Laboratories that develop stiff pastes, some of them sensitive to sparks and shear, need to mix small batches and move them on without a blade or a motor near the material. We are a young company, and partner laboratories are waiting for our first machines. The product is a pneumatic peristaltic mixing conveyor. It kneads a charge in a soft-walled passage, as a gut does, and then delivers it through a 16 mm bore hose to a vessel standing at the back of the machine.

One person loads the charge and feeds it in by hand. Nothing electrical may sit on the machine, and all its metal must be earthed. If the air is cut, everything must go slack. Soft parts wear, so the laboratory must be able to change them with hand tools. The charge should be kept warm.

The machine plugs into our existing control cabinet. The cabinet gives six regulated air channels on 6 mm hoses (40 kPa working, 60 kPa at most, 80 L/min each), switched air at 0.6 MPa on two 4 mm hoses, water at 60 °C and 0.1 MPa on two 4 mm hoses, and an earth lead.

The maker is a prototype machine shop with a small rubber press. There is money for two rubber moulds and no other hard tooling, and one fitter builds each machine.

| Item | Target or limit |
|---|---|
| Charge | 0.6 kg, about 1.6 kg/L, yield stress up to 300 Pa |
| Hand force to feed | 50 N; a 200 N push or pull does no damage |
| One squeeze | closes in 1 s, reopens in 3 s |
| Bench space, with hose connector | 1.2 × 0.5 m |
| Height in use | 0.8 m |
| Mass | 20 kg |
| Volume | 5 a year |
| Build cost, without cabinet | €14,000 |

# The design

A 0.6 kg charge at 1.6 kg/L is 375 mL. I have to get that into a soft passage with 50 N of hand force, fold it over itself, and push it out with no more than 60 kPa. The load cases are the air pressure, a station that jams on its guide, and a 200 N shove on the feeder.

**Squeezing and shortening**

The simplest soft conveyor is a rubber tube in a rigid pipe, with air between them. It needs no guide, but it only squeezes. I want the paste stretched and folded along the passage too, so the outer wall must also move. I make it a natural-rubber muscle with lengthwise carbon fibres. The fibres do not stretch, so when air swells the muscle its ends draw together. The same air closes the inner tube. One channel does both jobs.

Six channels give six segments. Feeding at one end would make the stations add up their travel: at 20 mm a segment, the far end and its outlet hose would move 120 mm. I fix the middle station and put three segments on each side, so each end moves 60 mm at most. The inlet stands still.

The pitch is 116 mm and the bore 58 mm, about 300 mL a segment. With the two end segments shut, the charge fills about a third of the four between, which leaves room to knead.

The muscle has 74 mm of free wall. Bowed to a 62 mm chord, it stands out about 17 mm and swells to about 127 mm diameter. The feeder posts start 78 mm behind the axis, so they clear it by 14 mm.

**Holding the rubber**

Bonding rubber to the flanges in the mould would save screws, but every worn muscle would scrap two machined flanges. At this build cost the metal has to be reused, so I clamp. A flange spigot of 90.4 mm enters a ring bored to 93 mm. The 1.3 mm gap squeezes the 1.6 mm wall by a fifth. The fibres turn round a cord in the muscle's rim, and this 2 mm hem cannot pass that gap, so the hold does not rest on friction. The inner tube's lips are pinched between each flange and the next piece. All six segments use the same two moulds, which is what the tooling money allows.

Flanges are turned and then milled from 6061, and the rings are milled. They are anodised with joint faces and threads left bare for the earth path. The twelve flanges weigh about 4.5 kg. In steel they would add about 8.5 kg and break the 20 kg limit.

Four milled heat discs lie between flanges, each with a brazed cover over a water channel. The disc is also the pilot that centres both flanges, so heating adds nothing to the row's length.

**Carrying the row**

Rubber cannot carry the stations, which I estimate at up to 1.5 kg each. Two 12 mm steel rods through the plates, held only at their ends 800 mm apart, would sag 5 × 44 × 800³ / (384 × 210,000 × 1,018) = 1.4 mm. Outside the swollen muscles they would also need the plate corners, where the joint screws go. I use a bought 12 mm miniature rail, 900 mm long, on a 20 × 5 mm aluminium beam with a leg every 170 mm. Six ball carriages slide on it. A second rail behind carries the feeder. Where nothing slides, three milled saddles with the carriage's height and hole pattern do the job for less money.

Each inner muscle must move three stations, about 4.5 kg. At 20 mm/s that takes a few newtons for bearing friction and hose drag. I estimate 150 N of pull at 40 kPa and 280 N at 60 kPa, both at 6 mm of shortening. The pull fades out near 11 and 12 mm.

A jam is the hard case. The pull acts 98 mm above the joint between upright and foot: 280 × 98 = 27 N·m. The upright is 10 mm thick, so two M4 screws hold that on a 5 mm lever, 2.7 kN each. That is about what such a screw is tightened to, and the joint would start to open. At 150 N it is 1.5 kN each. A jam nearer the relaxed length would pull harder, so this joint must change before release: the upright needs a thicker base, with its screws set apart along the row. That pull has to be measured to size it, and the new joint is to be tested.

**Feeding by hand**

A plunger in a clear tube draws from a hopper past a silicone flap, then pushes the paste down a soft hose to the fixed inlet. The path has about 88 mm of 9 mm bore and 82 mm of 12 mm bore. At 300 Pa it needs 4 × 300 × (88/9 + 82/12) = 20 kPa.

To take the whole charge in one stroke I could lengthen the tube or widen it. At 44 mm bore the stroke would be 247 mm, and the raised knob would stand about 1.0 m high. At the present 104 mm stroke the bore would be 68 mm, and 50 N would give only 14 kPa. So I keep 44 mm bore and 104 mm stroke: 158 mL a stroke, three strokes a charge. 50 N gives 33 kPa; the paste takes 30 N of it and 20 N is left for seal friction. The charge would also compress the air shut in the row by about 40 kPa, more than the hand can give, so a bleed screw on the inlet piece is opened while feeding.

The hopper holds about 650 mL. It is printed in PA12, since a mould makes no sense for five. The feed head is milled acrylic and the tube turned and polished acrylic, so they glue together. Cap, piston, knob and hose nipples are turned acetal; the nipples' thinnest wall is 0.8 mm, so they are tightened lightly. The platform is 4 mm aluminium sheet, laser-cut, on two 8 × 30 mm posts sawn from flat bar.

While the row kneads, the inlet must shut. A ball valve would grind paste in its seat, so I pinch the soft hose. A bought 16 mm air cylinder at 0.6 MPa gives 201 × 0.6 = 120 N and presses the hose to 3.2 mm against an aluminium anvil. That squeezes both 2 mm walls by a fifth, if 120 N is enough; the force this hose needs has still to be measured.

**Air, water and outlet**

Closing a segment takes about 0.3 L for the bore and 0.25 L for the bulge. At 1.4 bar absolute that is 0.8 L of free air, and the 0.2 L already between the two rubbers takes 0.1 L more: 0.7 s at 80 L/min before line losses. Venting back through the long hose would be slower, so each segment has its own quick exhaust valve on a milled port block. The six air hoses run along the front with slack for the travel. Water, pinch air and earth run behind the row and in clips under the left-hand legs.

Both ends take the same turned cap with a G1/2 port, low and to the rear. The right one carries the outlet elbow and hose, and the left one is plugged.

**Building and servicing**

Legs, beams, rails and saddles come first. Each segment is built on the bench: muscle into its rings, flanges drawn in, inner tube through, lips turned over. The left half runs onto the rail as one unit, and the right half is built up from the inlet. The M5 corner screws have a 3 mm key that passes through the empty M5 threads of the segment's other flange. Caps, valves, feeder, pinch guards and hoses follow. All the corner screws have their heads toward the outlet end, so the row comes apart from there, and a tube in the left half means taking the right half off first. The set screw on each heat disc is loosened before its joint is opened.

**Check against the brief**

- Charge: 0.6 kg met on volume, in three strokes. Kneading, delivery and full closure of the bore are to be tested.
- 50 N feeding at 300 Pa: to be tested. The sum leaves 20 N for the seal and for viscous drag.
- 200 N on the plunger: to be tested, bolted down. The glued tube joint sees 200 / (π × 50 × 8) = 0.16 MPa.
- 1 s to close, 3 s to reopen: to be tested. The segment at the outlet end fills through about 0.9 m of 6 mm hose on the machine alone, so it is the doubtful one.
- Bench space: met, 1,025 × 401 mm over the connector and hopper lid.
- Height: met, 718 mm with the knob raised.
- Mass: met by estimate, about 16 kg.
- Warming: to be tested. The discs touch the charge only at their bores, and four of them in series on 4 mm hose hold back the flow.
- Earthing: missed, for the plunger rod. It carries load, so it stays metal, and it slides in plastic. It needs a flexible lead that follows 104 mm of travel; the lead's joint to the rod, and a path clear of the hopper and the hand, have to be worked out. The steel set screws that lock its piston and knob touch no other metal, so they wait for the same lead. The rod's gland, the upper hose nipple, the hose clamps and the screws of the hopper and its lid also sit in plastic or silicone, where metal would need a lead for each, so they are plastic, and so is the lower nipple, which is the same part: the clamps are cable ties, and the lid's nylon screws turn in threads cut in the hopper, which will wear. The anvil is bare aluminium, so its screws are earthed through it to the platform. The heat discs lie between rubber lips with 0.1 mm of play, which gives no sure contact, so an M3 set screw in the flange presses on the rim of each. The sliding stations are earthed through greased carriages, and the pinch rod and its nose through the cylinder's greased bush; both are to be tested.
- Sparks and shear: not shown. Earthing does not drain the plastic and rubber that touch the paste, and the 9 mm bores shear it as it is fed. The laboratories have to say what their pastes bear, and materials and bores must be checked against that before release.
- Slack without air: the chambers vent, but the rubber has no preload, and its pull has to be worked out against the friction of carriages and hoses. The hose has to push the pinch nose back, which is to be tested; if it fails, the cylinder needs a return spring.
- Soft parts changed with hand tools: met for access; the rubber is clamped, not bonded, and hex keys open the clamps. Folding a new muscle's 97 mm rim through the 93 mm ring by hand is to be tried; if it will not go, the ring must be split.
- Cabinet connections: met; six air channels, pinch air, water and earth all have their places. Nothing on the machine is electrical.
- Build cost: not costed, which has to be done against the €14,000 before release. Two moulds, reusable clamps, saddles, shared caps and the printed hopper serve it.

Some weak spots stay open. Air alone will not use the 20 mm of travel that the guides allow. The posts let the knob sway; how far has to be worked out, and the posts braced if it is too much. The foot joint is marginal if a station jams at 60 kPa, and waits for its thicker base.

**Tipping, the pinch nip and the plunger rod**

Loose on the bench, I estimate that the machine tips at about 35 N sideways on the raised knob, and a 200 N pull would lift its 16 × 9.81 = 157 N. The legs have M6 holes, so it must be bolted down for every paste. Twelve M6 × 80 bolts, threaded up to the head so that they also hold on a thin bench, go in the box with washers and nuts: 14 mm of leg, 10 mm of rubber foot and a bench of up to 40 mm leave 16 mm for washers and nut. The laboratory has to allow holes in its bench, and has still to agree to them.

Without a guard the pinch nip would be open to fingers at 120 N. Two equal guards printed in PA12 close it, one in front and one behind. Each hangs on two M4 screws in the platform, so only a tool takes it off, which makes changing the hose slower. The guards leave 5 mm on each side of the cylinder and reach 10 mm back along it. Their floors leave 2 mm round the hose; whether a finger can push the soft hose aside and follow it in is to be tested.

The rod's earth lead and the foot joint's thicker base are not in the model that follows yet, and they hold up the first delivery.

design.py (build123d, millimetres) builds the pieces and their assembly, and ends with product, the parts list, where each made piece names the folder of its shop programs. Its other words: bodies: what moves as one, the first standing still; joins: how the copies of a body hold; joints: a tree, each at 0 in the pose drawn; holds_by: the pair that keeps a setting, or hand, or load; flexible: thin and springy; stops: copies that meet at the end of a range; springs: their two ends; cables: drawn only; order: each copy with the way it comes from, and how far; show: about six seconds of the product at work; tube: a soft hose that may be pinched shut; yearly: how many are made in a year; spec: the ratings, loads, sizes and flows of such a product; drives: what moves each axis; tools: tool points with their payload. Part 1 of 3:

FILE: design.py
"""Pneumatic peristaltic mixing conveyor: six rubber segments on a rail, fed at the middle."""
from math import cos, radians, sin, sqrt, tan

from build123d import *


# ---- Threads and screw holes
CORE = {3: 2.5, 4: 3.3, 5: 4.2, 6: 5, 8: 6.8}
PITCH = {3: 0.5, 4: 0.7, 5: 0.8, 6: 1, 8: 1.25}
CLEAR = {3: 3.4, 4: 4.5, 5: 5.5}
COUNTERBORE = {3: 6.5, 4: 8, 5: 9.5}
COUNTERSINK = {4: 9, 5: 11.2}
G18_D, G18_PITCH, G18_CORE = 9.73, 0.907, 8.8  # pipe thread G1/8
G12_D, G12_PITCH, G12_CORE = 20.96, 1.814, 19  # pipe thread G1/2
LEAD_IN = 0.5

# ---- The row
AXIS_Z = 215
SEGMENT = 116  # joint face to joint face, relaxed
STROKE = 20  # the travel that guides, hoses and rubber allow
SWOLLEN = 12  # a segment under full air is so much shorter
BORE = 58
SPACER_T = 15

# ---- Flanges; depths count from the joint face
PLATE, PLATE_T, PLATE_R = 118, 10, 2
EDGE_STEP, EDGE_STEP_AT, EDGE_STEP_R = 1.5, 30, 9  # both upright edges step in toward the top
CORNER_SCREWS = [(x, y) for x in (-51, 51) for y in (-51, 51)]
RING_SCREWS = [(x, y) for x in (-37.5, 37.5) for y in (-37.5, 37.5)]
RING_SCREW_SEAT = 4.5
RECESS_D, PORT_RECESS, PLAIN_RECESS = 96, 1.5, 6  # pilot of the disc between two flanges
KEY_W, KEY_R, PILOT_PLAY = 26, 4.5, 0.1  # the pilot's tongue clocks both flanges
LIP_R, LIP_GAP, BEAD_W, BEAD_H = 36, 1.15, 3, 1.2  # seat of the inner tube's lip
THROAT_EDGE, THROAT_END, FLARE_R = 1.5, 12, 34
SPIGOT_R, SPIGOT_LAND, SPIGOT_TIP_R, SPIGOT_END, SPIGOT_EDGE = 45.2, 20, 44.4, 25, 1.5
RING_PILOT_D, RING_PILOT_H = 99, 2  # centres the clamp ring
DOWEL_AT, DOWEL_D, DOWEL_L, DOWEL_HOLE_D = (0, -53.5), 3, 16, 3.1  # clocks the foot ring
AIR_DROP, AIR_WAY_X, AIR_WAY_D, AIR_PORT_D, AIR_PORT_DEPTH = 24, 32, 4, 6, 6  # air way into the chamber
AIR_MOUTH_D, AIR_MOUTH_ANGLE, STEM_PLAY = 7.2, 60, 0.1  # lead-in for the valve's O-ring

# ---- Clamp rings
RING_AF, RING_T, RING_L, COLLAR_D = 114, 10, 13, 101
RING_BORE, MOUTH_R = 93, 2  # squeezes the muscle by a fifth, and leaves 74 mm of it free to swell
RIM_ROOM = 3.4  # between the flange's pilot and the ring's shoulder, which squeeze the muscle's rim by 15%
RING_CORNER_R, INSIDE_R = 2, 5.5
TAB_W, TAB_DROP = 40, 88
TAB_SCREWS = [(x, -74) for x in (-11, 11)]
PAD_TOP, PAD_BOTTOM, PAD_SCREW_DEPTH = -21, -46, 9
BRACKET_X, BRACKET_SCREWS = -19, (-29, -40)

# ---- Rubber
MUSCLE_D = 89
MUSCLE_WALL, RIM_D, RIM_T, RIM_LEAD_IN = 1.6, 97, 4, 0.8
PILOT_TOP = PLATE_T + RING_PILOT_H
MUSCLE_START = PILOT_TOP + (RIM_ROOM - RIM_T) / 2
ROVINGS, ROVING_GAP, FIBRE_T = 24, 1, 0.3  # carbon fibre in the middle of the wall
HEM_D = 2  # the fibres turn round a cord in each rim, too thick to pass between spigot and ring
TUBE_WALL = 1.5
FOLD_L, FOLD_DEPTH = 65, 1.5  # four guide grooves start the four lobes in which the tube shuts

# ---- Heat exchanger, inlet and ends
WATER_R, WATER_W, WATER_DEPTH, WATER_BEND_R = 42.5, 4, 2.7, 6
DISC_PLAY, HUB_D, HUB_H, PEG_AT, PEG_D = 0.1, 74, 1.2, (60, 0), 3
DISC_T = PORT_RECESS + PLAIN_RECESS - DISC_PLAY
COVER_T, COVER_PLAY, COVER_INSET, COVER_Z = 1, 0.3, 0.4, DISC_T - HUB_H
WATER_PORTS = [(70, y) for y in (-7, 7)]
TONGUE_END = 78
DISC_SCREW_AT, DISC_SCREW_L = 3, 10  # a set screw in the plain flange presses on the disc's rim and earths it
INLET_LEAN, INLET_SEAT, INLET_BOSS_W, INLET_D = 30, 74, 20, 9
BLEED_Y, BLEED_DEPTH, EARTH_DROP, STUD_DEPTH = -15, 40, 30, 8
CAP_D, CAP_T, CAP_PLUG, CAP_PLAY = 92, 4, 10, 0.1
CAP_SCREWS = [(x, y) for x in (-28.5, 28.5) for y in (-28.5, 28.5)]
CAP_GROOVE_D, CAP_GROOVE_W, CAP_GROOVE_AT = 54.6, 2.8, 5
CAP_JACKS = [(x, 0) for x in (-40, 40)]  # two of the cap's own screws jack it out
OUTLET_AT, OUTLET_THREAD, OUTLET_RISE, OUTLET_NECK = 10.5, 12, 13, 16  # the caps' port lies so far below and behind the axis
OUTLET_D, OUTLET_BORE, OUTLET_CLAMP_BORE, OUTLET_RUN, OUTLET_BEND_R, OUTLET_DROOP = 20, 16, 19.6, 75, 70, 50
STRAP_TOP, STRAP_SCREWS = -47, [(x, -53) for x, _ in TAB_SCREWS]

# ---- Port block and exhaust valve, from the station's joint face and axis
BLOCK_X0, BLOCK_X1, BLOCK_W, BLOCK_H, BLOCK_TOP = -25, 18, 25, 20, -48
BRACKET_W, BRACKET_T, BRACKET_TOP = 10, 4, -23
GALLERY_D, PORT_THREAD, PORT_DRILL = 6, 7, 10.5
VALVE_X = -PLATE_T / 2
VALVE_Y = -PLATE / 2 - BLOCK_W / 2
HOSE_Z = BLOCK_TOP - BLOCK_H / 2
VALVE_H, NECK_H, ELEMENT_H = 33, 12, 15
HOSE_D, THIN_HOSE_D, FITTING_L, TAG_L, TIE_D = 6, 4, 8, 20, 16
ELBOW_RISE, ELBOW_REACH = 11, 14

# ---- Base; the guide is an MGN12 rail with MGN12H carriages
PAD_H, PAD_STUD, LEG_TOP, LEG_T, LEG_PITCH = 10, 8, 92, 15, 170
LEG_NOSE, LEG_BACK, LEG_ARCH, LEG_R = -55, 108, 44, 3.5
LEG_TOE, LEG_HEEL, SOLE_TOP, ARCH_YS = -150, 180, 24, (-45, 92)  # the soles reach out against the hand on the plunger
CHORD, STRUT, TRUSS_PITCH, WINDOW_H, WINDOW_R = 6, 4, 50, 34, 3
PAD_YS = (LEG_TOE + 10, LEG_HEEL - 10)
BENCH_HOLE_D, BENCH_HOLE_YS = 6.6, (LEG_TOE + 26, LEG_HEEL - 26)  # for M6 bolts into the bench
CLIP_Y, CLIP_STEM_D = 78, 12
CLIP_DROP, CLIP_BORE, CLIP_STUD = 20, 13, 5
LEG_XS = [(i - 2.5) * LEG_PITCH for i in range(6)]
RAIL_L, RAIL_W, RAIL_H, RAIL_PITCH, RAIL_COUNTERBORE, REAR_Y = 900, 12, 8, 25, 4.5, 85
BEAM_W, BEAM_T = 20, 5
STOP_SLEEVE_L = 5  # lifts the head of each end screw into the carriage's way
RAIL_Z = LEG_TOP + BEAM_T
RAIL_SEAT = RAIL_Z + RAIL_H - RAIL_COUNTERBORE
CARRIAGE_L, CARRIAGE_W, CARRIAGE_H, CARRIAGE_GAP, CARRIAGE_THREAD = 45.4, 27, 10, 3, 3.5
CARRIAGE_BODY, CARRIAGE_SEAM = 32.4, 0.4
CARRIAGE_TOP = RAIL_Z + CARRIAGE_GAP + CARRIAGE_H
CARRIAGE_SCREWS = [(x, y) for x in (-10, 10) for y in (-10, 10)]
SADDLE_L, SADDLE_SLOT, SADDLE_SEAT, SADDLE_SCREW_XS = 60, RAIL_W + 0.1, 3.2, (-RAIL_PITCH, RAIL_PITCH)
SADDLE_DEPTH = RAIL_H - CARRIAGE_GAP
CENTRE_X = -SPACER_T / 2 + VALVE_X
RAIL_SCREW_XS = [s * n * RAIL_PITCH for n in (2.5, 6.5, 11.5, 16.5) for s in (-1, 1)]
SADDLE_XS, STOP_XS = [s * 1.5 * RAIL_PITCH for s in (-1, 1)], [s * (RAIL_L - RAIL_PITCH) / 2 for s in (-1, 1)]
BEAM_THREAD_XS = sorted({*RAIL_SCREW_XS, *STOP_XS, *[at + x for at in (CENTRE_X, *SADDLE_XS) for x in SADDLE_SCREW_XS]})
FOOT_L, FOOT_W, FOOT_T, FOOT_R, FOOT_GRIP = 50, 44, 7, 12, 3
WEB_W, WEB_NECK, WEB_NECK_H, WEB_SHOULDER, WEB_SEAT = 60, 30, 4, 12, 5.5
WEB_SCREW_YS, WEB_SCREW_DEPTH = (-8, 8), 10.5
WEB_Z = CARRIAGE_TOP + FOOT_T
WEB_H = AXIS_Z - PLATE / 2 - WEB_Z
WEB_HOLES = [(x, AXIS_Z + y - WEB_Z) for x, y in TAB_SCREWS]

# ---- Feeder
FEED_Y = 66
STAND_L, STAND_W, STAND_T = 182, 48, 6
STAND_SCREWS = [(at + x, y) for at in SADDLE_XS for x, y in CARRIAGE_SCREWS]
STAY_YS, STAY_H = (-15, 15), CARRIAGE_TOP - LEG_TOP  # screws through sleeves tie the stand to the two middle legs
STAYS = [(x, y) for x in LEG_XS[2:4] for y in STAY_YS]
POST_T, POST_XS = 8, (-66, 66)
POST_W, POST_FRONT, POST_SPAN, POST_THREAD = 30, -7, 16, 13  # flat bars, edge on to the front, with two screws in each end
POST_Z = CARRIAGE_TOP + STAND_T
DECK_Z, DECK_T, DECK_W = AXIS_Z + 157, 4, 160
POST_L = DECK_Z - POST_Z
DECK_TOP = DECK_Z + DECK_T
BOSS_D, HEAD_W, HEAD_FOOT_H, HEAD_H, HEAD_BACK, HEAD_R = 58, 100, 22, 45, 38, 3
HEAD_SCREWS, HEAD_SCREW_DEPTH = [(x, y) for x in (-40, 40) for y in (-22, 22)], 13
BARREL_D, BARREL_BORE, BARREL_L, SOCKET_DEPTH, HEAD_FLOOR = 50, 44, 123, 8, 22
BARREL_PITCH, BARREL_THREAD, BARREL_RELIEF_D, BARREL_RELIEF_W = 1.5, 8, 47.8, 3
SOCKET_D, HEAD_BORE = BARREL_D + 0.3, BARREL_BORE + 0.6  # room for the tube's outside as drawn by its maker
BARREL_Z = DECK_TOP + HEAD_H - SOCKET_DEPTH
NIPPLE_M, NIPPLE_PITCH, NIPPLE_THREAD, NIPPLE_WELL_D, NIPPLE_WELL = 12, 1, 11, 24, 12
NIPPLE_AF, NIPPLE_HEX, NIPPLE_RELIEF_D, NIPPLE_RELIEF_W, GASKET_T = 15, 4, 10.6, 2, 1.5
NIPPLE_BARB, BARB_D, BARB_NECK_D, BARB_TIP_D, BARB_CONE, CLAMP_BORE, CLAMP_W = 12, 13.6, 12.5, 11, 5, 15.6, 4.8
DECK_SLOT = 20  # the hose goes in from the front, already clamped on its nipple
FILL_Z, FILL_D, FLAP_ROOM_D, FLAP_ROOM, FLAP_D, FLAP_T, FLAP_SEAT = 25, 12, 20, 24, 26, 3, 2.4
FLAP_LEAF_D, FLAP_SLIT, FLAP_HINGE, FLAP_SEAT_D = 16, 2.2, 6, FLAP_D + 0.4
LID_D, LID_RIM, LID_STEP_D, LID_H, LID_RELIEF_D, VENT_D, VENT_AT = 70, 14, 56, 21, 50.6, 3, 16
GLAND_M, GLAND_THREAD, GLAND_D, GLAND_H, GLAND_AF, WIPER_H = 18, 10, 20, 18, 18, 5
ROD_D, ROD_PLAY, ROD_STUD, ROD_RELIEF_D, ROD_RELIEF_W, ROD_L = 12, 0.1, 19, 6.2, 2.5, 154
PISTON_D, PISTON_H, PISTON_GROOVE_D, PISTON_GROOVE_W, PISTON_GROOVE_AT = 43.8, 34, 39.5, 3.4, 17
PLUNGER_DOWN = 16
PISTON_Z = DECK_TOP + HEAD_FLOOR + PLUNGER_DOWN
PLUNGER_UP = BARREL_Z + BARREL_L - PISTON_Z - PISTON_H
KNOB_D, KNOB_T, KNOB_HUB_D, KNOB_HUB, STUD_HOLE = 82, 8, 22, 28, 21
KNOB_SOCKET = 8  # the rod's full diameter stands so deep in the knob, and spares the stud
LOCK_AT, PISTON_LOCK_L, KNOB_LOCK_L = 8, 16, 6  # a set screw locks each stud, so far from its shoulder
HOPPER_W, HOPPER_H, HOPPER_R = 164, 139, 5
HOPPER_DEEP, HOPPER_WALL = 82, 3
HOPPER_RIM, HOPPER_RIM_H, FUNNEL_TOP, HOPPER_LID_T, HOPPER_LIP = 1.5, 16, 118, 6, 3
HOPPER_Y = FEED_Y + HEAD_BACK
EAR_W, EAR_T, EAR_SLOT, THUMB_XS, BRIDGE_W, BRIDGE_H, THUMB_COLLAR = 18, 10, 11, (-55, 55), 10, 12, 17
HOPPER_SCREWS = [(x, 19) for x in (-23, 23)]
HOPPER_BOSS_D, HOPPER_BOSS, HOPPER_HOLE_D, KEY_HOLE_D = 12, 6, 4.8, 9
DECK_Y0, DECK_Y1 = FEED_Y - BOSS_D / 2, HOPPER_Y + HOPPER_DEEP
DOWN_D, DOWN_BORE, DOWN_BEND_R = 16, 12, 45
CYLINDER_X0, CYLINDER_L, CYLINDER_W, CYLINDER_H, PINCH_STROKE, PINCH_ROD_D = -76, 50, 20, 32, 15, 8
FRONT = CYLINDER_X0 + CYLINDER_L
CYLINDER_SCREW_XS, CYLINDER_PORT_XS = (-70, -56), (-69, -39)
PINCH_DROP = 20
PINCH_Z = DECK_Z - PINCH_DROP
CYLINDER_LOW, CYLINDER_THREAD, CYLINDER_PORT, AIR_ELBOW_TURN = PINCH_DROP - CYLINDER_H, 7, 3.2, 30
NOSE_L, NOSE_W, NOSE_H, NOSE_TIP, NOSE_THREAD = 11, 28, 14, 4, 6
PINCH_GAP = 0.8 * (DOWN_D - DOWN_BORE)  # both walls squeezed by a fifth; the nose is set on its thread
NOSE_X = DOWN_D / 2 - PINCH_GAP - PINCH_STROKE - NOSE_L
NUT_T, ROD_SHOULDER = 2.5, 0.5
ANVIL_H, ANVIL_L, ANVIL_FOOT, ANVIL_ROOT, ANVIL_TIP, ANVIL_SCREWS = 32, 22, 6, 7, 3, [(16, y) for y in (-8, 8)]
ANVIL_X = DOWN_D / 2
ANVIL_HOLES = [(ANVIL_X + x, y) for x, y in ANVIL_SCREWS]
GUARD_L, GUARD_T, GUARD_GAP, GUARD_FLANGE, GUARD_FLANGE_T = 2 * (10 - FRONT), 3, NOSE_W / 2 + 1, 10, 4  # reaches 10 mm back along the cylinder
GUARD_H, GUARD_HOSE_D, GUARD_ELBOW_D = CYLINDER_H + 1 + GUARD_T, DOWN_D + 4, 12  # the floor passes under cylinder and anvil
GUARD_SCREW_XS, GUARD_SCREW_Y = (-24, 24), GUARD_GAP + GUARD_T + GUARD_FLANGE / 2
DECK_HOLES = {
    "posts": [(x, REAR_Y) for x in POST_XS],
    "post heels": [(x, REAR_Y + POST_SPAN) for x in POST_XS],
    "cylinder": [(x, FEED_Y) for x in CYLINDER_SCREW_XS],
    "head": [(x, FEED_Y + y) for x, y in HEAD_SCREWS],
    "anvil": [(x, FEED_Y + y) for x, y in ANVIL_HOLES],
    "guards": [(x, FEED_Y + s * GUARD_SCREW_Y) for s in (-1, 1) for x in GUARD_SCREW_XS],
}

# ---- Where the hoses from the control cabinet arrive
CONNECTOR_AT, CONNECTOR_SIZE = (-560, -165, 0), (30, 96, 36)

# The joint faces of each segment along the row
LEFT_FACES = [(i - 3) * SEGMENT + (SPACER_T if i >= 3 else -SPACER_T) / 2 for i in range(6)]
RIGHT_FACES = [x + SEGMENT for x in LEFT_FACES]
STATIONS = [LEFT_FACES[0], *RIGHT_FACES]

UP = (Align.CENTER, Align.CENTER, Align.MIN)
DOWN = (Align.CENTER, Align.CENTER, Align.MAX)
MINS = (Align.MIN, Align.MIN)


# ---------------------------------------------------------------- features
def hole(d, depth):
    """A flat-bottomed hole down from each current location."""
    Cylinder(d / 2, depth, align=DOWN, mode=Mode.SUBTRACT)


def tapped(m, depth):
    """A blind thread, drilled three pitches deeper."""
    hole(m, depth)
    hole(CORE[m], depth + 3 * PITCH[m])


def countersunk(m, depth):
    CounterSinkHole(CLEAR[m] / 2, COUNTERSINK[m] / 2, depth, 90)


def counterbored(m, seat, depth):
    hole(COUNTERBORE[m], seat)
    hole(CLEAR[m], depth)


def facing(point, normal):
    return Location(Plane(point, z_dir=normal))


def section(*corners):
    """Half a turned section in the XZ plane from (r, z) or (r, z, fillet) corners."""
    with BuildSketch() as s:
        Polygon(*[c[:2] for c in corners], align=None)
        for r, z, radius in (c for c in corners if len(c) == 3):
            fillet(s.vertices().sort_by_distance((r, z, 0))[0], radius)
    return Plane.XZ * s.sketch.face()


def outline(*corners):
    """A flat outline from (x, y) or (x, y, fillet) corners."""
    face = Plane.XZ.location.inverse() * section(*corners)
    return face if face.normal_at().Z > 0 else -face


def inside_corners(face):
    """The vertices at which an outline turns into itself."""
    near = lambda v: sum(face.is_inside((v.X + 0.2 * cos(radians(a)), v.Y + 0.2 * sin(radians(a)), 0)) for a in range(3, 360, 10))
    return [v for v in face.outer_wire().vertices() if near(v) > 19]


def keyed_pilot(reach, play=0.0, side=1):
    """The round pilot between two flanges, with its tongue toward the rear."""
    with BuildSketch() as s:
        Circle((RECESS_D - play) / 2)
        with Locations((side * reach / 2, 0)):
            Rectangle(reach, KEY_W - play)
        fillet(inside_corners(s.face()), KEY_R + play / 2)
    return s.face()


# ---------------------------------------------------------------- segments
def flange_section(recess, rim):
    seat, throat, pilot = recess + LIP_GAP, BORE / 2 + TUBE_WALL, (RING_PILOT_D - PILOT_PLAY) / 2
    return section((rim, 0), (rim, PLATE_T), (pilot, PLATE_T), (pilot, PILOT_TOP - LEAD_IN), (pilot - LEAD_IN, PILOT_TOP), (SPIGOT_R, PILOT_TOP),
                   (SPIGOT_R, SPIGOT_LAND), (SPIGOT_TIP_R, SPIGOT_END, SPIGOT_EDGE), (FLARE_R, SPIGOT_END, SPIGOT_EDGE), (throat, THROAT_END), (throat, seat, THROAT_EDGE),
                   (LIP_R, seat), (LIP_R, recess), (RECESS_D / 2, recess), (RECESS_D / 2, LEAD_IN), (RECESS_D / 2 + LEAD_IN, 0))


def flange_outline():
    h = PLATE / 2
    side = [(h, -h, PLATE_R), (h, EDGE_STEP_AT, PLATE_R), (h - EDGE_STEP, EDGE_STEP_AT + 2 * EDGE_STEP, EDGE_STEP_R), (h - EDGE_STEP, h, PLATE_R)]
    return outline(*side, *[(-x, y, radius) for x, y, radius in side[::-1]])


def flange_body(recess, rear):
    with BuildPart() as p:
        revolve(flange_section(recess, PLATE), Axis.Z)
        extrude(flange_outline(), SPIGOT_END, mode=Mode.INTERSECT)
        extrude(keyed_pilot(PLATE, side=rear), recess, dir=(0, 0, 1), mode=Mode.SUBTRACT)
        with BuildSketch(Plane.XY.offset(recess + LIP_GAP)):
            Circle(LIP_R)
            Circle(LIP_R - BEAD_W, mode=Mode.SUBTRACT)
        extrude(amount=BEAD_H, mode=Mode.SUBTRACT)
        with Locations(*[facing((x, y, 0), (0, 0, -1)) for x, y in RING_SCREWS]):
            counterbored(4, RING_SCREW_SEAT, PLATE_T)
    return p.part


def make_port_flange():
    """The right end of a segment, which takes the air; +x is the front."""
    with BuildPart() as p:
        add(flange_body(PORT_RECESS, -1))
        with Locations(*CORNER_SCREWS):
            Hole(5 / 2)
        with Locations(DOWEL_AT):
            Hole(DOWEL_D / 2)
        with Locations(facing((PLATE / 2, -AIR_DROP, PLATE_T / 2), (1, 0, 0))):
            CounterSinkHole(AIR_PORT_D / 2, AIR_MOUTH_D / 2, AIR_PORT_DEPTH, AIR_MOUTH_ANGLE)
            hole(AIR_PORT_D - 0.2, AIR_PORT_DEPTH + 1)
            with Locations((0, 0, -AIR_PORT_DEPTH - 1)):
                Cone(0, AIR_PORT_D / 2 - 0.1, 1, align=DOWN, mode=Mode.SUBTRACT)
            hole(AIR_WAY_D, PLATE / 2 - AIR_WAY_X)
        with Locations((AIR_WAY_X, -AIR_DROP, SPIGOT_END)):
            hole(AIR_WAY_D, SPIGOT_END - PLATE_T / 2)
    return p.part


def make_plain_flange():
    """The left end of a segment, which houses the heat exchanger; +x is the rear."""
    with BuildPart() as p:
        add(flange_body(PLAIN_RECESS, 1))
        with Locations(facing((0, PLATE / 2, DISC_SCREW_AT), (0, 1, 0))):
            hole(3, (PLATE - RECESS_D) / 2 + 1)
        with Locations(*CORNER_SCREWS):
            Hole(CLEAR[5] / 2)
    return p.part


def ring_outline(foot):
    """Eight sides; the foot ring has a tab for the foot below and a pad for the port block in front."""
    a, b, r, inside = RING_AF / 2, RING_AF / 2 * tan(radians(22.5)), RING_CORNER_R, INSIDE_R
    corners = [(a, b, r), (b, a, r), (-b, a, r), (-a, b, r), (-a, -b, r)]
    if not foot:
        return outline(*corners, (-b, -a, r), (b, -a, r), (a, -b, r))
    tab, front = TAB_W / 2, PLATE / 2
    return outline(*corners, (-tab, tab - a - b, inside), (-tab, -TAB_DROP, r), (tab, -TAB_DROP, r), (tab, tab - a - b, inside),
                   (a + b + PAD_BOTTOM, PAD_BOTTOM, inside), (front, PAD_BOTTOM, r), (front, PAD_TOP, r), (a, PAD_TOP + 4, inside))


def collar_outline(foot):
    with BuildSketch() as s:
        Circle(COLLAR_D / 2)
        if foot:
            with Locations((0, PAD_BOTTOM)):
                Rectangle(PLATE / 2, PAD_TOP - PAD_BOTTOM, align=MINS)
            fillet(inside_corners(s.face()), INSIDE_R)
            fillet(s.vertices().group_by(Axis.X)[-1], RING_CORNER_R)
    return s.face()


def ring_body(foot):
    """Its shoulder holds the muscle's rim while the screws draw the flange's spigot in; it seats on the flange, which sets the rubber's squeeze."""
    with BuildPart() as p:
        extrude(ring_outline(foot), RING_T)
        extrude(collar_outline(foot), RING_L)
        Hole(RING_BORE / 2)
        chamfer(p.faces().sort_by(Axis.Z)[-1].outer_wire().edges(), LEAD_IN)
        fillet(p.faces().sort_by(Axis.Z)[-1].inner_wires()[0].edges(), MOUTH_R)
        with Locations(facing((0, 0, 0), (0, 0, -1))):
            hole(RING_PILOT_D, RING_PILOT_H + RIM_ROOM)
        chamfer(p.edges().filter_by(GeomType.CIRCLE).filter_by(lambda e: e.radius == RING_BORE / 2).sort_by(Axis.Z)[0], LEAD_IN)
        chamfer(p.faces().sort_by(Axis.Z)[0].inner_wires()[0].edges(), LEAD_IN)
        with Locations(*RING_SCREWS):
            Hole(4 / 2)
    return p.part


def make_clamp_ring():
    return ring_body(False)


def make_foot_ring():
    with BuildPart() as p:
        add(ring_body(True))
        with Locations(*TAB_SCREWS):
            Hole(5 / 2)
        with Locations(DOWEL_AT):
            Hole(DOWEL_HOLE_D / 2)
        with Locations(*[facing((PLATE / 2, y, -BRACKET_X - PLATE_T), (1, 0, 0)) for y in BRACKET_SCREWS]):
            tapped(4, PAD_SCREW_DEPTH)
    return p.part


def muscle_skin(under):
    """All that lies so far under the outside of the muscle's wall, about the middle of its segment."""
    r, end, free = RING_BORE / 2 - under, SEGMENT / 2 - MUSCLE_START, SEGMENT / 2 - SPIGOT_END
    with BuildPart() as p:
        with BuildSketch(Plane.XZ):
            with BuildLine():
                Polyline((r, free), (r, end), (0, end), (0, -end), (r, -end), (r, -free))
                ThreePointArc((r, free), (MUSCLE_D / 2 - under, 0), (r, -free))
            make_face()
        revolve(axis=Axis.Z)
    return p.part


def muscle_outside():
    """The wall's outside, with a rim at each end."""
    with BuildPart() as p:
        add(muscle_skin(0))
        with Locations(*[(0, 0, side * (SEGMENT / 2 - MUSCLE_START - RIM_T / 2)) for side in (-1, 1)]):
            Cylinder(RIM_D / 2, RIM_T)
    return p.part


def muscle_inside():
    """The wall's inside, with a lead-in for the spigot at each end."""
    r = RING_BORE / 2 - MUSCLE_WALL
    with BuildPart() as p:
        add(muscle_skin(MUSCLE_WALL))
        with Locations(*[facing((0, 0, side * (SEGMENT / 2 - MUSCLE_START)), (0, 0, side)) for side in (-1, 1)]):
            Cone(r, r + RIM_LEAD_IN, RIM_LEAD_IN, align=DOWN)
    return p.part


def make_fibre_sleeve():
    # A sheet of lengthwise rovings, hemmed at both ends and wound three times round the core; its three staggered layers are drawn as one
    skin, hem = (MUSCLE_WALL - FIBRE_T) / 2, SEGMENT / 2 - MUSCLE_START - RIM_T / 2
    inside = RING_BORE / 2 - skin - FIBRE_T
    with BuildPart() as p:
        add(muscle_skin(skin))
        for z in (-hem, hem):
            low, high = z - HEM_D / 2, z + HEM_D / 2
            revolve(section((0, low), (inside + HEM_D, low, 0.4 * HEM_D), (inside + HEM_D, high, 0.4 * HEM_D), (0, high)), Axis.Z)
        add(muscle_skin(skin + FIBRE_T), mode=Mode.SUBTRACT)
        with PolarLocations(MUSCLE_D / 2, ROVINGS):
            Box(MUSCLE_D / 2, ROVING_GAP, 2 * hem - RIM_T - HEM_D, mode=Mode.SUBTRACT)
    return p.part


def make_muscle():
    with BuildPart() as p:
        add(muscle_outside())
        add(muscle_inside(), mode=Mode.SUBTRACT)
        add(make_fibre_sleeve(), mode=Mode.SUBTRACT)
    return p.part


def tube_skin(inside):
    """All that lies within the inner tube's outer or inner skin."""
    end, grow = (SEGMENT - PORT_RECESS - PLAIN_RECESS) / 2 - LIP_GAP + TUBE_WALL, TUBE_WALL * inside
    r, back = BORE / 2 + TUBE_WALL - grow, end - TUBE_WALL
    if inside:
        half = [(r, end, THROAT_EDGE + TUBE_WALL), (LIP_R - BEAD_W / 2, end), (LIP_R - BEAD_W / 2, end + 1), (0, end + 1)]
    else:
        half = [(r, back, THROAT_EDGE), (LIP_R - BEAD_W, back), (LIP_R - BEAD_W, back - BEAD_H), (LIP_R, back - BEAD_H), (LIP_R, end), (0, end)]
    with BuildPart() as p:
        revolve(section(*half, *[(c[0], -c[1], *c[2:]) for c in half[::-1]]), Axis.Z)
        with PolarLocations(0, 4, 45):
            add(fold(grow), mode=Mode.SUBTRACT)
    return p.part


def fold(grow):
    """A guide groove in the wall at +x."""
    r = FOLD_DEPTH + grow
    with BuildPart() as p:
        with BuildSketch(Plane.XZ.shift_origin((BORE / 2 + TUBE_WALL, 0, 0))):
            SlotCenterToCenter(FOLD_L - 2 * FOLD_DEPTH, 2 * r, rotation=90)
            split(bisect_by=Plane.YZ)
        revolve(axis=Axis((BORE / 2 + TUBE_WALL, 0, 0), (0, 0, 1)))
    return p.part


def make_inner_tube():
    with BuildPart() as p:
        add(tube_skin(False))
        add(tube_skin(True), mode=Mode.SUBTRACT)
    return p.part


# ---------------------------------------------------------------- between the segments
def heat_outline(inset=0.0):
    with BuildSketch() as s:
        add(keyed_pilot(TONGUE_END - inset, PILOT_PLAY + 2 * inset))
        fillet(s.vertices().group_by(Axis.X)[-1], KEY_R - inset)
    return s.face()


def water_way():
    """The middle line of the water channel: in along the tongue, once round the bore, and out again."""
    x, y = WATER_PORTS[1]
    bend = WATER_BEND_R
    knee = sqrt((WATER_R + bend) ** 2 - (y + bend) ** 2)
    touch = (knee * WATER_R / (WATER_R + bend), (y + bend) * WATER_R / (WATER_R + bend))
    with BuildLine() as line:
        Line((x, y), (knee, y))
        TangentArc((knee, y), touch, tangent=(-1, 0))
        ThreePointArc(touch, (-WATER_R, 0), (touch[0], -touch[1]))
        TangentArc((knee, -y), (touch[0], -touch[1]), tangent=(-1, 0))
        Line((knee, -y), (x, -y))
    return line.wire()


def make_heat_disc():
    # Lies hidden between two flanges and warms the charge through its bore; it is their pilot, and its back and hub press the inner tubes' lips
    with BuildPart() as p:
        extrude(heat_outline(), COVER_Z)
        Cylinder(HUB_D / 2, DISC_T, align=UP)
        with Locations(PEG_AT):
            Cylinder(PEG_D / 2, DISC_T, align=UP)
        Hole(BORE / 2)
        with BuildSketch(Plane.XY.offset(COVER_Z)):
            SlotArc(water_way(), WATER_W)
        extrude(amount=-WATER_DEPTH, mode=Mode.SUBTRACT)
        with Locations(*WATER_PORTS):
            Hole(5 / 2)
    return p.part


def make_heat_cover():
    # Hub and peg hold it in the furnace; it lies below the hub and inside the disc's outline, and touches no flange
    with BuildPart() as p:
        extrude(heat_outline(COVER_INSET), COVER_T)
        Hole((HUB_D + COVER_PLAY) / 2)
        with Locations(PEG_AT):
            Hole((PEG_D + COVER_PLAY) / 2)
    return p.part


def pilot_outline():
    with BuildSketch() as s:
        add(keyed_pilot(PLATE / 2, PILOT_PLAY))
    return s.face()


def inlet_point(along, across=0.0):
    """A point on the inlet, which leans from the top toward the rear."""
    a = radians(INLET_LEAN)
    return (along * sin(a) + across * cos(a), along * cos(a) - across * sin(a))


def spacer_outline():
    h, w, a = PLATE / 2, INLET_BOSS_W / 2, radians(INLET_LEAN)
    rear, front = inlet_point(INLET_SEAT, (INLET_SEAT * cos(a) - h) / sin(a)), inlet_point((h - w * sin(a)) / cos(a), -w)
    return outline((-h, -h, PLATE_R), (h, -h, PLATE_R), (h, h, PLATE_R), (*rear, INSIDE_R), (*inlet_point(INLET_SEAT, -w), 1), (*front, INSIDE_R), (-h, h, PLATE_R))


def make_inlet_spacer():
    with BuildPart() as p:
        extrude(spacer_outline(), SPACER_T)
        extrude(Pos(0, 0, -PORT_RECESS) * pilot_outline(), PORT_RECESS + SPACER_T + PLAIN_RECESS)
        Hole(BORE / 2)
        with Locations(*CORNER_SCREWS):
            Hole(CLEAR[5] / 2)
        with Locations(facing((*inlet_point(INLET_SEAT), SPACER_T / 2), (*inlet_point(1), 0))):
            hole(NIPPLE_M, NIPPLE_THREAD)
            hole(NIPPLE_M - NIPPLE_PITCH, NIPPLE_THREAD + 3)
            hole(INLET_D, INLET_SEAT - BORE / 4)
        with Locations(facing((BLEED_Y, PLATE / 2, SPACER_T / 2), (0, 1, 0))):
            tapped(5, STUD_DEPTH + 2)
            hole(CORE[5], BLEED_DEPTH)
        with Locations(facing((PLATE / 2, -EARTH_DROP, SPACER_T / 2), (1, 0, 0))):
            tapped(4, STUD_DEPTH + 2)
    return p.part


def end_plate_body(pilot, side):
    """A square plate whose pilot stands on z = PLATE_T and pinches the last lip."""
    with BuildPart() as p:
        with BuildSketch():
            RectangleRounded(PLATE, PLATE, PLATE_R)
        extrude(amount=PLATE_T)
        extrude(Rot(0, 0, 90 - 90 * side) * pilot_outline(), PLATE_T + pilot)
        Hole(BORE / 2)
        chamfer(p.faces().sort_by(Axis.Z)[0].inner_wires()[0].edges(), 2 * LEAD_IN)
        with Locations(*CAP_SCREWS):
            Hole(4 / 2)
    return p.part


def make_left_plate():
    with BuildPart() as p:
        add(end_plate_body(PLAIN_RECESS, 1))
        with Locations(*CORNER_SCREWS, *STRAP_SCREWS):
            Hole(5 / 2)
    return p.part


def make_right_plate():
    with BuildPart() as p:
        add(end_plate_body(PORT_RECESS, -1))
        with Locations(*CORNER_SCREWS):
            Hole(CLEAR[5] / 2)
    return p.part


def make_end_cap():
    # The port takes the outlet at the right end and a plug at the left; the cap comes off to put in dry powder and to clean
    plug, g0, g1 = (BORE - CAP_PLAY) / 2, CAP_GROOVE_AT - CAP_GROOVE_W / 2, CAP_GROOVE_AT + CAP_GROOVE_W / 2
    with BuildPart() as p:
        revolve(section((0, -CAP_T), (CAP_D / 2 - LEAD_IN, -CAP_T), (CAP_D / 2, LEAD_IN - CAP_T), (CAP_D / 2, 0), (plug, 0), (plug, g0), (CAP_GROOVE_D / 2, g0),
                        (CAP_GROOVE_D / 2, g1), (plug, g1), (plug, CAP_PLUG - 1), (plug - 1, CAP_PLUG), (0, CAP_PLUG)), Axis.Z)
        with Locations(*[facing((x, y, -CAP_T), (0, 0, -1)) for x, y in CAP_SCREWS]):
            countersunk(4, CAP_T)
        with Locations(*CAP_JACKS):
            Hole(4 / 2)
        with Locations((OUTLET_AT, -OUTLET_AT)):
            Hole(G12_D / 2)
    return p.part


def make_outlet_elbow():
    """G1/2 hose tail, with its barb toward +x."""
    tip, bore = OUTLET_NECK + NIPPLE_BARB + 2, OUTLET_BORE - 2.5
    with BuildPart() as p:
        Cylinder(G12_D / 2, OUTLET_THREAD, align=DOWN)
        with BuildSketch():
            RegularPolygon(12, 6, major_radius=False)
        extrude(amount=4)
        revolve(section((0, 4), (9.5, 4), (9.5, OUTLET_RISE + 9.5, 5), (0, OUTLET_RISE + 9.5)), Axis.Z)
        with Locations(facing((0, 0, OUTLET_RISE), (1, 0, 0))):
            Cylinder(OUTLET_BORE / 2 + 0.25, tip - BARB_CONE, align=UP)
            with Locations((0, 0, tip - BARB_CONE)):
                Cone(OUTLET_BORE / 2 + 0.8, OUTLET_BORE / 2 - 0.5, BARB_CONE, align=UP)
        with Locations(facing((tip, 0, OUTLET_RISE), (1, 0, 0))):
            hole(bore, tip)
        with Locations((0, 0, OUTLET_RISE + bore / 2 + 0.25)):
            hole(bore + 0.5, OUTLET_RISE + bore + OUTLET_THREAD)
    return p.part


def make_outlet_hose():
    """Along +x and then down toward -y: it carries the charge over both rails to a vessel behind the machine."""
    with BuildPart() as p:
        with BuildLine():
            Line((0, 0), (OUTLET_RUN, 0))
            JernArc((OUTLET_RUN, 0), (1, 0), OUTLET_BEND_R, -OUTLET_DROOP)
        with BuildSketch(Plane.YZ):
            Circle(OUTLET_D / 2)
            Circle(OUTLET_BORE / 2, mode=Mode.SUBTRACT)
        sweep()
    return p.part


def make_cap_plug():
    """DIN 908 G1/2."""
    with BuildPart() as p:
        revolve(section((0, -OUTLET_THREAD - 2), (G12_D / 2, -OUTLET_THREAD - 2), (G12_D / 2, 0), (13, 0), (13, 4, 1), (0, 4)), Axis.Z)
        with BuildSketch(Plane.XY.offset(4)):
            RegularPolygon(5, 6, major_radius=False)
        extrude(amount=-7.5, mode=Mode.SUBTRACT)
    return p.part


def strap_outline():
    w, r = TAB_W / 2, RING_CORNER_R
    return outline((-w, -TAB_DROP, r), (w, -TAB_DROP, r), (w, STRAP_TOP, r), (-w, STRAP_TOP, r))


def make_end_strap():
    """Ties the left end plate to its foot, as the tab of a foot ring does elsewhere."""
    with BuildPart() as p:
        extrude(strap_outline(), RING_T)
        with Locations(*TAB_SCREWS):
            Hole(5 / 2)
        with Locations(*[(x, y, RING_T) for x, y in STRAP_SCREWS]):
            counterbored(5, WEB_SEAT, RING_T)
    return p.part


# ---------------------------------------------------------------- air
def block_outline():
    low, r = BLOCK_TOP - BLOCK_H, 1
    return outline((BLOCK_X0, low, r), (BLOCK_X1, low, r), (BLOCK_X1, BLOCK_TOP, r), (BLOCK_X0 + BRACKET_W, BLOCK_TOP, INSIDE_R),
                   (BLOCK_X0 + BRACKET_W, BRACKET_TOP, r), (BLOCK_X0, BRACKET_TOP, r))


def block_ports():
    """Mouth and outward direction of the hose port, the gauge port and the valve port."""
    z = BLOCK_W / 2
    return [((BLOCK_X0, HOSE_Z, z), (-1, 0, 0)), ((BLOCK_X1, HOSE_Z, z), (1, 0, 0)), ((VALVE_X, BLOCK_TOP, z), (0, 1, 0))]


def make_port_block():
    """The valve's stem pilots it in the flange's port, and its screws are tightened after."""
    with BuildPart() as p:
        extrude(block_outline(), BLOCK_W)
        with BuildSketch(Plane.XY.offset(BRACKET_T)):
            with Locations((BLOCK_X0, BLOCK_TOP)):
                Rectangle(BLOCK_X1 - BLOCK_X0, -BLOCK_TOP, align=MINS)
        extrude(amount=BLOCK_W, mode=Mode.SUBTRACT)
        with Locations(*[(BRACKET_X, y) for y in BRACKET_SCREWS]):
            Hole(CLEAR[4] / 2)
        with Locations(*[facing(*port) for port in block_ports()]):
            hole(G18_D, PORT_THREAD)
            hole(G18_CORE, PORT_DRILL)
        with Locations(facing(*block_ports()[0])):
            hole(GALLERY_D, BLOCK_X1 - BLOCK_X0)
    return p.part


def make_exhaust_valve():
    """Inlet below, plug-in outlet toward +y, exhaust on top; the poppet inside isn't drawn."""
    outlet, reach = -AIR_DROP - BLOCK_TOP, BLOCK_W / 2 + AIR_PORT_DEPTH - 0.5
    with BuildPart() as p:
        Cylinder(G18_D / 2, 5, align=DOWN)
        with BuildSketch():
            RegularPolygon(7, 6, major_radius=False)
        extrude(amount=5)
        revolve(section((0, 5), (6, 5), (6, 15), (5.3, 15), (5.3, 17), (6.3, 17), (6.3, VALVE_H, 1), (0, VALVE_H)), Axis.Z)
        with Locations(facing((0, 0, outlet), (0, 1, 0))):
            Cylinder(4.5, BLOCK_W / 2 - 0.5, align=UP)
            Cylinder((AIR_PORT_D - STEM_PLAY) / 2, reach, align=UP)
        with BuildSketch(Plane.XZ.offset(-BLOCK_W / 2 - 2.3)):
            with Locations((0, outlet)):
                Circle(4)
                Circle(2.25, mode=Mode.SUBTRACT)
        extrude(amount=-1.4, mode=Mode.SUBTRACT)
        with Locations(facing((0, reach, outlet), (0, 1, 0))):
            hole(3.4, reach)
        with Locations((0, 0, outlet + 2)):
            hole(5, outlet + 7)
        with Locations((0, 0, VALVE_H)):
            hole(6, 5)
    return p.part


def make_silencer():
    top = NECK_H + ELEMENT_H
    with BuildPart() as p:
        revolve(section((0, -4.5), (3, -4.5), (3, 0), (5.5, 0), (5.5, NECK_H - 4), (7, NECK_H - 3), (7, NECK_H), (5, NECK_H), (5, top), (7, top),
                        (7, top + 7, 1.5), (4.5, top + 7), (4.5, top + 10, 1), (0, top + 10)), Axis.Z)
    return p.part


def sleeve(outside, inside, length):
    with BuildPart() as p:
        Cylinder(outside / 2, length, align=UP)
        Hole(inside / 2)
    return p.part


def make_silencer_element():
    return sleeve(15, 10, ELEMENT_H)


def make_hose_fitting():
    with BuildPart() as p:
        revolve(section((2, -5.5), (G18_D / 2, -5.5), (G18_D / 2, 0), (6.5, 0), (6.5, FITTING_L - 2.5), (4.5, FITTING_L - 2.5), (4.5, FITTING_L - 1.5),
                        (6, FITTING_L - 1.5), (6, FITTING_L), (HOSE_D / 2, FITTING_L), (HOSE_D / 2, -3), (2, -3)), Axis.Z)
    return p.part


def make_port_plug():
    with BuildPart() as p:
        revolve(section((0, -5.5), (G18_D / 2, -5.5), (G18_D / 2, 0), (8, 0), (8, 6, 2), (0, 6)), Axis.Z)
        with BuildSketch(Plane.XY.offset(6)):
            RegularPolygon(2.5, 6, major_radius=False)
        extrude(amount=-4, mode=Mode.SUBTRACT)
    return p.part


def make_elbow():
    """M5 push-in elbow for 4 mm hose, with its mouth toward +x."""
    with BuildPart() as p:
        Cylinder(2.5, 3, align=DOWN)
        with BuildSketch():
            RegularPolygon(4, 6, major_radius=False)
        extrude(amount=4)
        revolve(section((0, 4), (5, 4), (5, ELBOW_RISE + 5, 3), (0, ELBOW_RISE + 5)), Axis.Z)
        with Locations(facing((0, 0, ELBOW_RISE), (1, 0, 0))):
            Cylinder(4.5, ELBOW_REACH, align=UP)
        with Locations(facing((ELBOW_REACH, 0, ELBOW_RISE), (1, 0, 0))):
            hole(THIN_HOSE_D, 8)
            hole(2.5, ELBOW_REACH)
        with Locations((0, 0, ELBOW_RISE + 1.5)):
            hole(2.6, ELBOW_RISE + 5)
    return p.part


def make_hose_tag():
    return sleeve(HOSE_D + 2, HOSE_D, TAG_L)


def make_cable_tie():
    with BuildPart() as p:
        with BuildSketch():
            Circle(TIE_D / 2 + 1.2)
            with Locations((0, TIE_D / 2 + 2.5)):
                Rectangle(6, 6)
            Circle(TIE_D / 2, mode=Mode.SUBTRACT)
        extrude(amount=2.4, both=True)
    return p.part


def connector_sockets():
    """Places on the connector's face: six for the segments, two for the pinch valve, two for water, one for earth."""
    wide = [(y, z) for y in (-32, -18, -4) for z in (25, 11)]
    return wide + [(y, z) for y in (12, 26) for z in (25, 11)] + [(40, 11)]


def make_connector():
    with BuildPart() as p:
        Box(*CONNECTOR_SIZE, align=UP)
        fillet(p.edges().filter_by(Axis.X), 5)
        for i, (y, z) in enumerate(connector_sockets()):
            with Locations(facing((CONNECTOR_SIZE[0] / 2, y, z), (1, 0, 0))):
                hole(HOSE_D if i < 6 else THIN_HOSE_D, 12)
    return p.part


def make_earth_lug():
    with BuildPart() as p:
        Cylinder(4, 0.8, align=UP)
        with Locations((6, 0, 0)):
            Box(8, 3, 0.8, align=UP)
        with Locations(facing((8, 0, 2.2), (1, 0, 0))):
            Cylinder(2, 7, align=UP)
            Cylinder(1.25, 7, align=UP, mode=Mode.SUBTRACT)
        Hole(2.15)
    return p.part


# ---------------------------------------------------------------- base
def leg_outline():
    """Seen along the row: x runs to the rear."""
    (front, rear), r, sweep_r = ARCH_YS, LEG_R, 30
    return outline((LEG_TOE, PAD_H, 1), (front - 17, PAD_H, r), (front, LEG_ARCH, 2 * r), (rear, LEG_ARCH, 2 * r), (rear + 4, PAD_H, r), (LEG_HEEL, PAD_H, 1),
                   (LEG_HEEL, SOLE_TOP, r), (LEG_BACK + 26, SOLE_TOP, sweep_r), (LEG_BACK, SOLE_TOP + 10, 2 * r), (LEG_BACK, LEG_TOP, r), (LEG_NOSE, LEG_TOP, r),
                   (LEG_NOSE - 6, LEG_TOP - 22, 40), (LEG_NOSE - 19, SOLE_TOP + 10, 2 * r), (LEG_NOSE - 50, SOLE_TOP, sweep_r), (LEG_TOE, SOLE_TOP, r))


def leg_windows():
    """Five triangles, point down and point up in turn."""
    top, low, windows = LEG_TOP - CHORD, LEG_TOP - CHORD - WINDOW_H, []
    half = TRUSS_PITCH / 2 - STRUT * sqrt(2)
    for i in range(5):
        x, (base, tip) = (i - 1) * TRUSS_PITCH / 2, ((top, low) if i % 2 == 0 else (low, top))
        windows.append(outline((x - half, base, WINDOW_R), (x + half, base, WINDOW_R), (x, tip, WINDOW_R)))
    return windows


def make_leg():
    with BuildPart() as p:
        extrude(leg_outline(), LEG_T)
        for window in leg_windows():
            extrude(window, LEG_T, mode=Mode.SUBTRACT)
        with Locations(*[facing((x, LEG_TOP, LEG_T / 2), (0, 1, 0)) for x in (0, REAR_Y, *[REAR_Y + y for y in STAY_YS])]):
            tapped(4, CHORD + 3)
        with Locations(facing((CLIP_Y, LEG_ARCH, LEG_T / 2), (0, -1, 0))):
            tapped(4, CLIP_STUD + 1.5)
        with Locations(*[facing((x, PAD_H, LEG_T / 2), (0, -1, 0)) for x in PAD_YS]):
            hole(5, SOLE_TOP - PAD_H)
        with Locations(*[facing((x, PAD_H, LEG_T / 2), (0, -1, 0)) for x in BENCH_HOLE_YS]):
            hole(BENCH_HOLE_D, SOLE_TOP - PAD_H)
    return p.part


def make_hose_clip():
    """Its stud points up from z = 0, and its eye lies along x."""
    with BuildPart() as p:
        Cylinder(4 / 2, CLIP_STUD, align=UP)
        Cylinder(CLIP_STEM_D / 2, CLIP_DROP, align=DOWN)
        with Locations(facing((0, 0, -CLIP_DROP), (1, 0, 0))):
            Cylinder(CLIP_BORE / 2 + 1.5, LEG_T)
            Hole(CLIP_BORE / 2)
    return p.part


def make_rubber_foot():
    with BuildPart() as p:
        revolve(section((0, -PAD_H), (6.5, -PAD_H, 1), (7.5, 0), (2.5, 0), (2.5, PAD_STUD), (0, PAD_STUD)), Axis.Z)
    return p.part


def make_beam():
    with BuildPart() as p:
        Box(RAIL_L, BEAM_W, BEAM_T, align=UP)
        with Locations(*[(x, 0) for x in BEAM_THREAD_XS]):
            Hole(3 / 2)
        with Locations(*[(x, 0, BEAM_T) for x in LEG_XS]):
            countersunk(4, BEAM_T)
    return p.part


def make_rail():
    with BuildPart() as p:
        Box(RAIL_L, RAIL_W, RAIL_H, align=UP)
        with Locations(*[(0, y, RAIL_H - 2.5) for y in (-RAIL_W / 2, RAIL_W / 2)]):
            Box(RAIL_L, 2, 2, mode=Mode.SUBTRACT)
        with Locations((0, 0, RAIL_H)):
            with GridLocations(RAIL_PITCH, 0, RAIL_L // RAIL_PITCH, 1):
                hole(6, RAIL_COUNTERBORE)
                hole(3.5, RAIL_H)
    return p.part


def make_carriage():
    with BuildPart() as p:
        Box(CARRIAGE_L, CARRIAGE_W, CARRIAGE_H, align=DOWN)
        with Locations((0, 0, -CARRIAGE_H)):
            Box(CARRIAGE_L, RAIL_W + 0.1, SADDLE_DEPTH + 0.05, align=UP, mode=Mode.SUBTRACT)
        with Locations(*[(0, y, SADDLE_DEPTH - CARRIAGE_H - 2.5) for y in (-RAIL_W / 2, RAIL_W / 2)]):
            Box(CARRIAGE_L, 1.9, 1.9)
        with Locations(*CARRIAGE_SCREWS):
            hole(3, CARRIAGE_THREAD)
        # The seams of the end caps, and a screw in each flank
        with BuildSketch(*[Plane.YZ.offset(s * CARRIAGE_BODY / 2) for s in (-1, 1)]):
            with Locations((0, -CARRIAGE_H / 2)):
                Rectangle(CARRIAGE_W, CARRIAGE_H)
                Rectangle(CARRIAGE_W - 2 * CARRIAGE_SEAM, CARRIAGE_H, mode=Mode.SUBTRACT)
        extrude(amount=CARRIAGE_SEAM / 2, both=True, mode=Mode.SUBTRACT)
        with Locations(*[facing((0, s * CARRIAGE_W / 2, -CARRIAGE_H / 2), (0, s, 0)) for s in (-1, 1)]):
            hole(7, 1)
            Cylinder(2.75, 1, align=DOWN)
            hole(2.5, 1.5)
    return p.part


def make_saddle():
    """A fixed block with a carriage's section and holes, screwed down through the rail."""
    with BuildPart() as p:
        Box(SADDLE_L, CARRIAGE_W, CARRIAGE_H, align=DOWN)
        with Locations((0, 0, -CARRIAGE_H)):
            Box(SADDLE_L, SADDLE_SLOT, SADDLE_DEPTH, align=UP, mode=Mode.SUBTRACT)
        with Locations(*CARRIAGE_SCREWS):
            Hole(3 / 2)
        with Locations(*[(x, 0) for x in SADDLE_SCREW_XS]):
            counterbored(3, SADDLE_SEAT, CARRIAGE_H)
    return p.part


def plate_outline(length, width, radius=PLATE_R):
    with BuildSketch() as s:
        RectangleRounded(length, width, radius)
    return s.face()


def make_foot():
    with BuildPart() as p:
        extrude(plate_outline(FOOT_L, FOOT_W, FOOT_R), FOOT_T)
        with Locations(*[(x, y, FOOT_T) for x, y in CARRIAGE_SCREWS]):
            counterbored(3, FOOT_T - FOOT_GRIP, FOOT_T)
        with Locations(*[facing((0, y, 0), (0, 0, -1)) for y in WEB_SCREW_YS]):
            countersunk(4, FOOT_T)
    return p.part


def web_outline():
    neck, w, r = WEB_NECK / 2, WEB_W / 2, RING_CORNER_R
    side = [(neck, 0, 0.5), (neck, WEB_NECK_H, INSIDE_R), (w, WEB_SHOULDER, r), (w, WEB_H, r)]
    return outline(*side, *[(-x, y, radius) for x, y, radius in side[::-1]])


def make_foot_web():
    with BuildPart() as p:
        extrude(web_outline(), PLATE_T)
        with Locations(*[(x, y, PLATE_T) for x, y in WEB_HOLES]):
            counterbored(5, WEB_SEAT, PLATE_T)
        with Locations(*[facing((x, 0, PLATE_T / 2), (0, -1, 0)) for x in WEB_SCREW_YS]):
            tapped(4, WEB_SCREW_DEPTH)
    return p.part

# ---------------------------------------------------------------- feeder
def make_stand():
    with BuildPart() as p:
        extrude(plate_outline(STAND_L, STAND_W), STAND_T)
        with Locations(*[(x, y, STAND_T) for x, y in STAND_SCREWS]):
            counterbored(3, STAND_T - FOOT_GRIP, STAND_T)
        with Locations(*[facing((x, 0, 0), (0, 0, -1)) for x in POST_XS]):
            countersunk(5, STAND_T)
        with Locations(*[facing((x, POST_SPAN, 0), (0, 0, -1)) for x in POST_XS], *[(x, y, STAND_T) for x, y in STAYS]):
            countersunk(4, STAND_T)
    return p.part


def make_post():
    """Its front screws lie on the z axis."""
    with BuildPart() as p:
        with Locations((0, POST_FRONT + POST_W / 2)):
            Box(POST_T, POST_W, POST_L, align=UP)
        for m, y in ((5, 0), (4, POST_SPAN)):
            with Locations(facing((0, y, 0), (0, 0, -1)), (0, y, POST_L)):
                tapped(m, POST_THREAD + 1)
    return p.part


def deck_outline():
    return Pos(0, (DECK_Y0 + DECK_Y1) / 2) * plate_outline(DECK_W, DECK_Y1 - DECK_Y0)


def make_platform():
    with BuildPart() as p:
        extrude(deck_outline(), DECK_T)
        with BuildSketch():
            with Locations((0, DECK_Y0)):
                SlotCenterToCenter(2 * (FEED_Y - DECK_Y0), DECK_SLOT, rotation=90)
        extrude(amount=DECK_T, mode=Mode.SUBTRACT)
        with Locations(*DECK_HOLES["guards"]):
            Hole(4 / 2)
        with Locations(*DECK_HOLES["posts"]):
            Hole(CLEAR[5] / 2)
        with Locations(*DECK_HOLES["anvil"], *DECK_HOLES["head"], *DECK_HOLES["cylinder"]):
            Hole(CLEAR[4] / 2)
        with Locations(*[(x, y, DECK_T) for x, y in DECK_HOLES["post heels"]]):
            countersunk(4, DECK_T)
    return p.part


def head_outline():
    w, r = HEAD_W / 2, HEAD_R
    return outline((-w, -BOSS_D / 2, r), (w, -BOSS_D / 2, r), (w, HEAD_BACK, r), (-w, HEAD_BACK, r))


def boss_outline():
    r = BOSS_D / 2
    with BuildSketch() as s:
        Circle(r)
        Rectangle(BOSS_D, HEAD_BACK, align=(Align.CENTER, Align.MIN))
        fillet(s.vertices().group_by(Axis.Y)[-1], HEAD_R)
    return s.face()


def make_feed_head():
    """Takes the barrel on top, the hopper's flap valve behind and the outlet nipple below."""
    with BuildPart() as p:
        extrude(head_outline(), HEAD_FOOT_H)
        extrude(boss_outline(), HEAD_H)
        with Locations((0, 0, HEAD_H)):
            hole(SOCKET_D, SOCKET_DEPTH)
            hole(HEAD_BORE, HEAD_H - HEAD_FLOOR)
        with Locations(facing((0, 0, 0), (0, 0, -1))):
            hole(NIPPLE_WELL_D, NIPPLE_WELL)
            hole(NIPPLE_M, HEAD_FLOOR)
        # The well is open to the left, for the tail of the cable tie that clamps the hose
        Box(HEAD_W / 2, NIPPLE_WELL_D, NIPPLE_WELL, align=(Align.MAX, Align.CENTER, Align.MIN), mode=Mode.SUBTRACT)
        with Locations(facing((0, HEAD_BACK, FILL_Z), (0, 1, 0))):
            hole(FLAP_SEAT_D, FLAP_SEAT)
            hole(FLAP_ROOM_D, FLAP_ROOM)
        with Locations(*[facing((x, HEAD_BACK, z), (0, 1, 0)) for x, z in HOPPER_SCREWS], *[facing((x, y, 0), (0, 0, -1)) for x, y in HEAD_SCREWS + ANVIL_HOLES]):
            tapped(4, HEAD_SCREW_DEPTH)
    return p.part


def flap_slit():
    """The middle line of the slit that frees the leaf; the leaf hangs from its top."""
    r = (FLAP_LEAF_D + FLAP_SLIT) / 2
    x = (FLAP_HINGE + FLAP_SLIT) / 2
    with BuildLine() as line:
        ThreePointArc((-x, sqrt(r * r - x * x)), (0, -r), (x, sqrt(r * r - x * x)))
    return line.wire()


def make_flap_valve():
    # Seals the hopper to the head, and keeps the plunger from pushing the charge back
    with BuildPart() as p:
        with BuildSketch():
            Circle(FLAP_D / 2)
            SlotArc(flap_slit(), FLAP_SLIT, mode=Mode.SUBTRACT)
        extrude(amount=FLAP_T)
    return p.part


def make_barrel():
    """Bored to size from thicker tube, and polished clear."""
    r, relief = BARREL_D / 2, BARREL_L - BARREL_THREAD
    with BuildPart() as p:
        revolve(section((BARREL_BORE / 2 + LEAD_IN, 0), (r, 0), (r, relief - BARREL_RELIEF_W), (BARREL_RELIEF_D / 2, relief - BARREL_RELIEF_W), (BARREL_RELIEF_D / 2, relief),
                        (r, relief), (r, BARREL_L - 1), (r - 1, BARREL_L), (BARREL_BORE / 2 + LEAD_IN, BARREL_L), (BARREL_BORE / 2, BARREL_L - 3 * LEAD_IN),
                        (BARREL_BORE / 2, LEAD_IN)), Axis.Z)
    return p.part
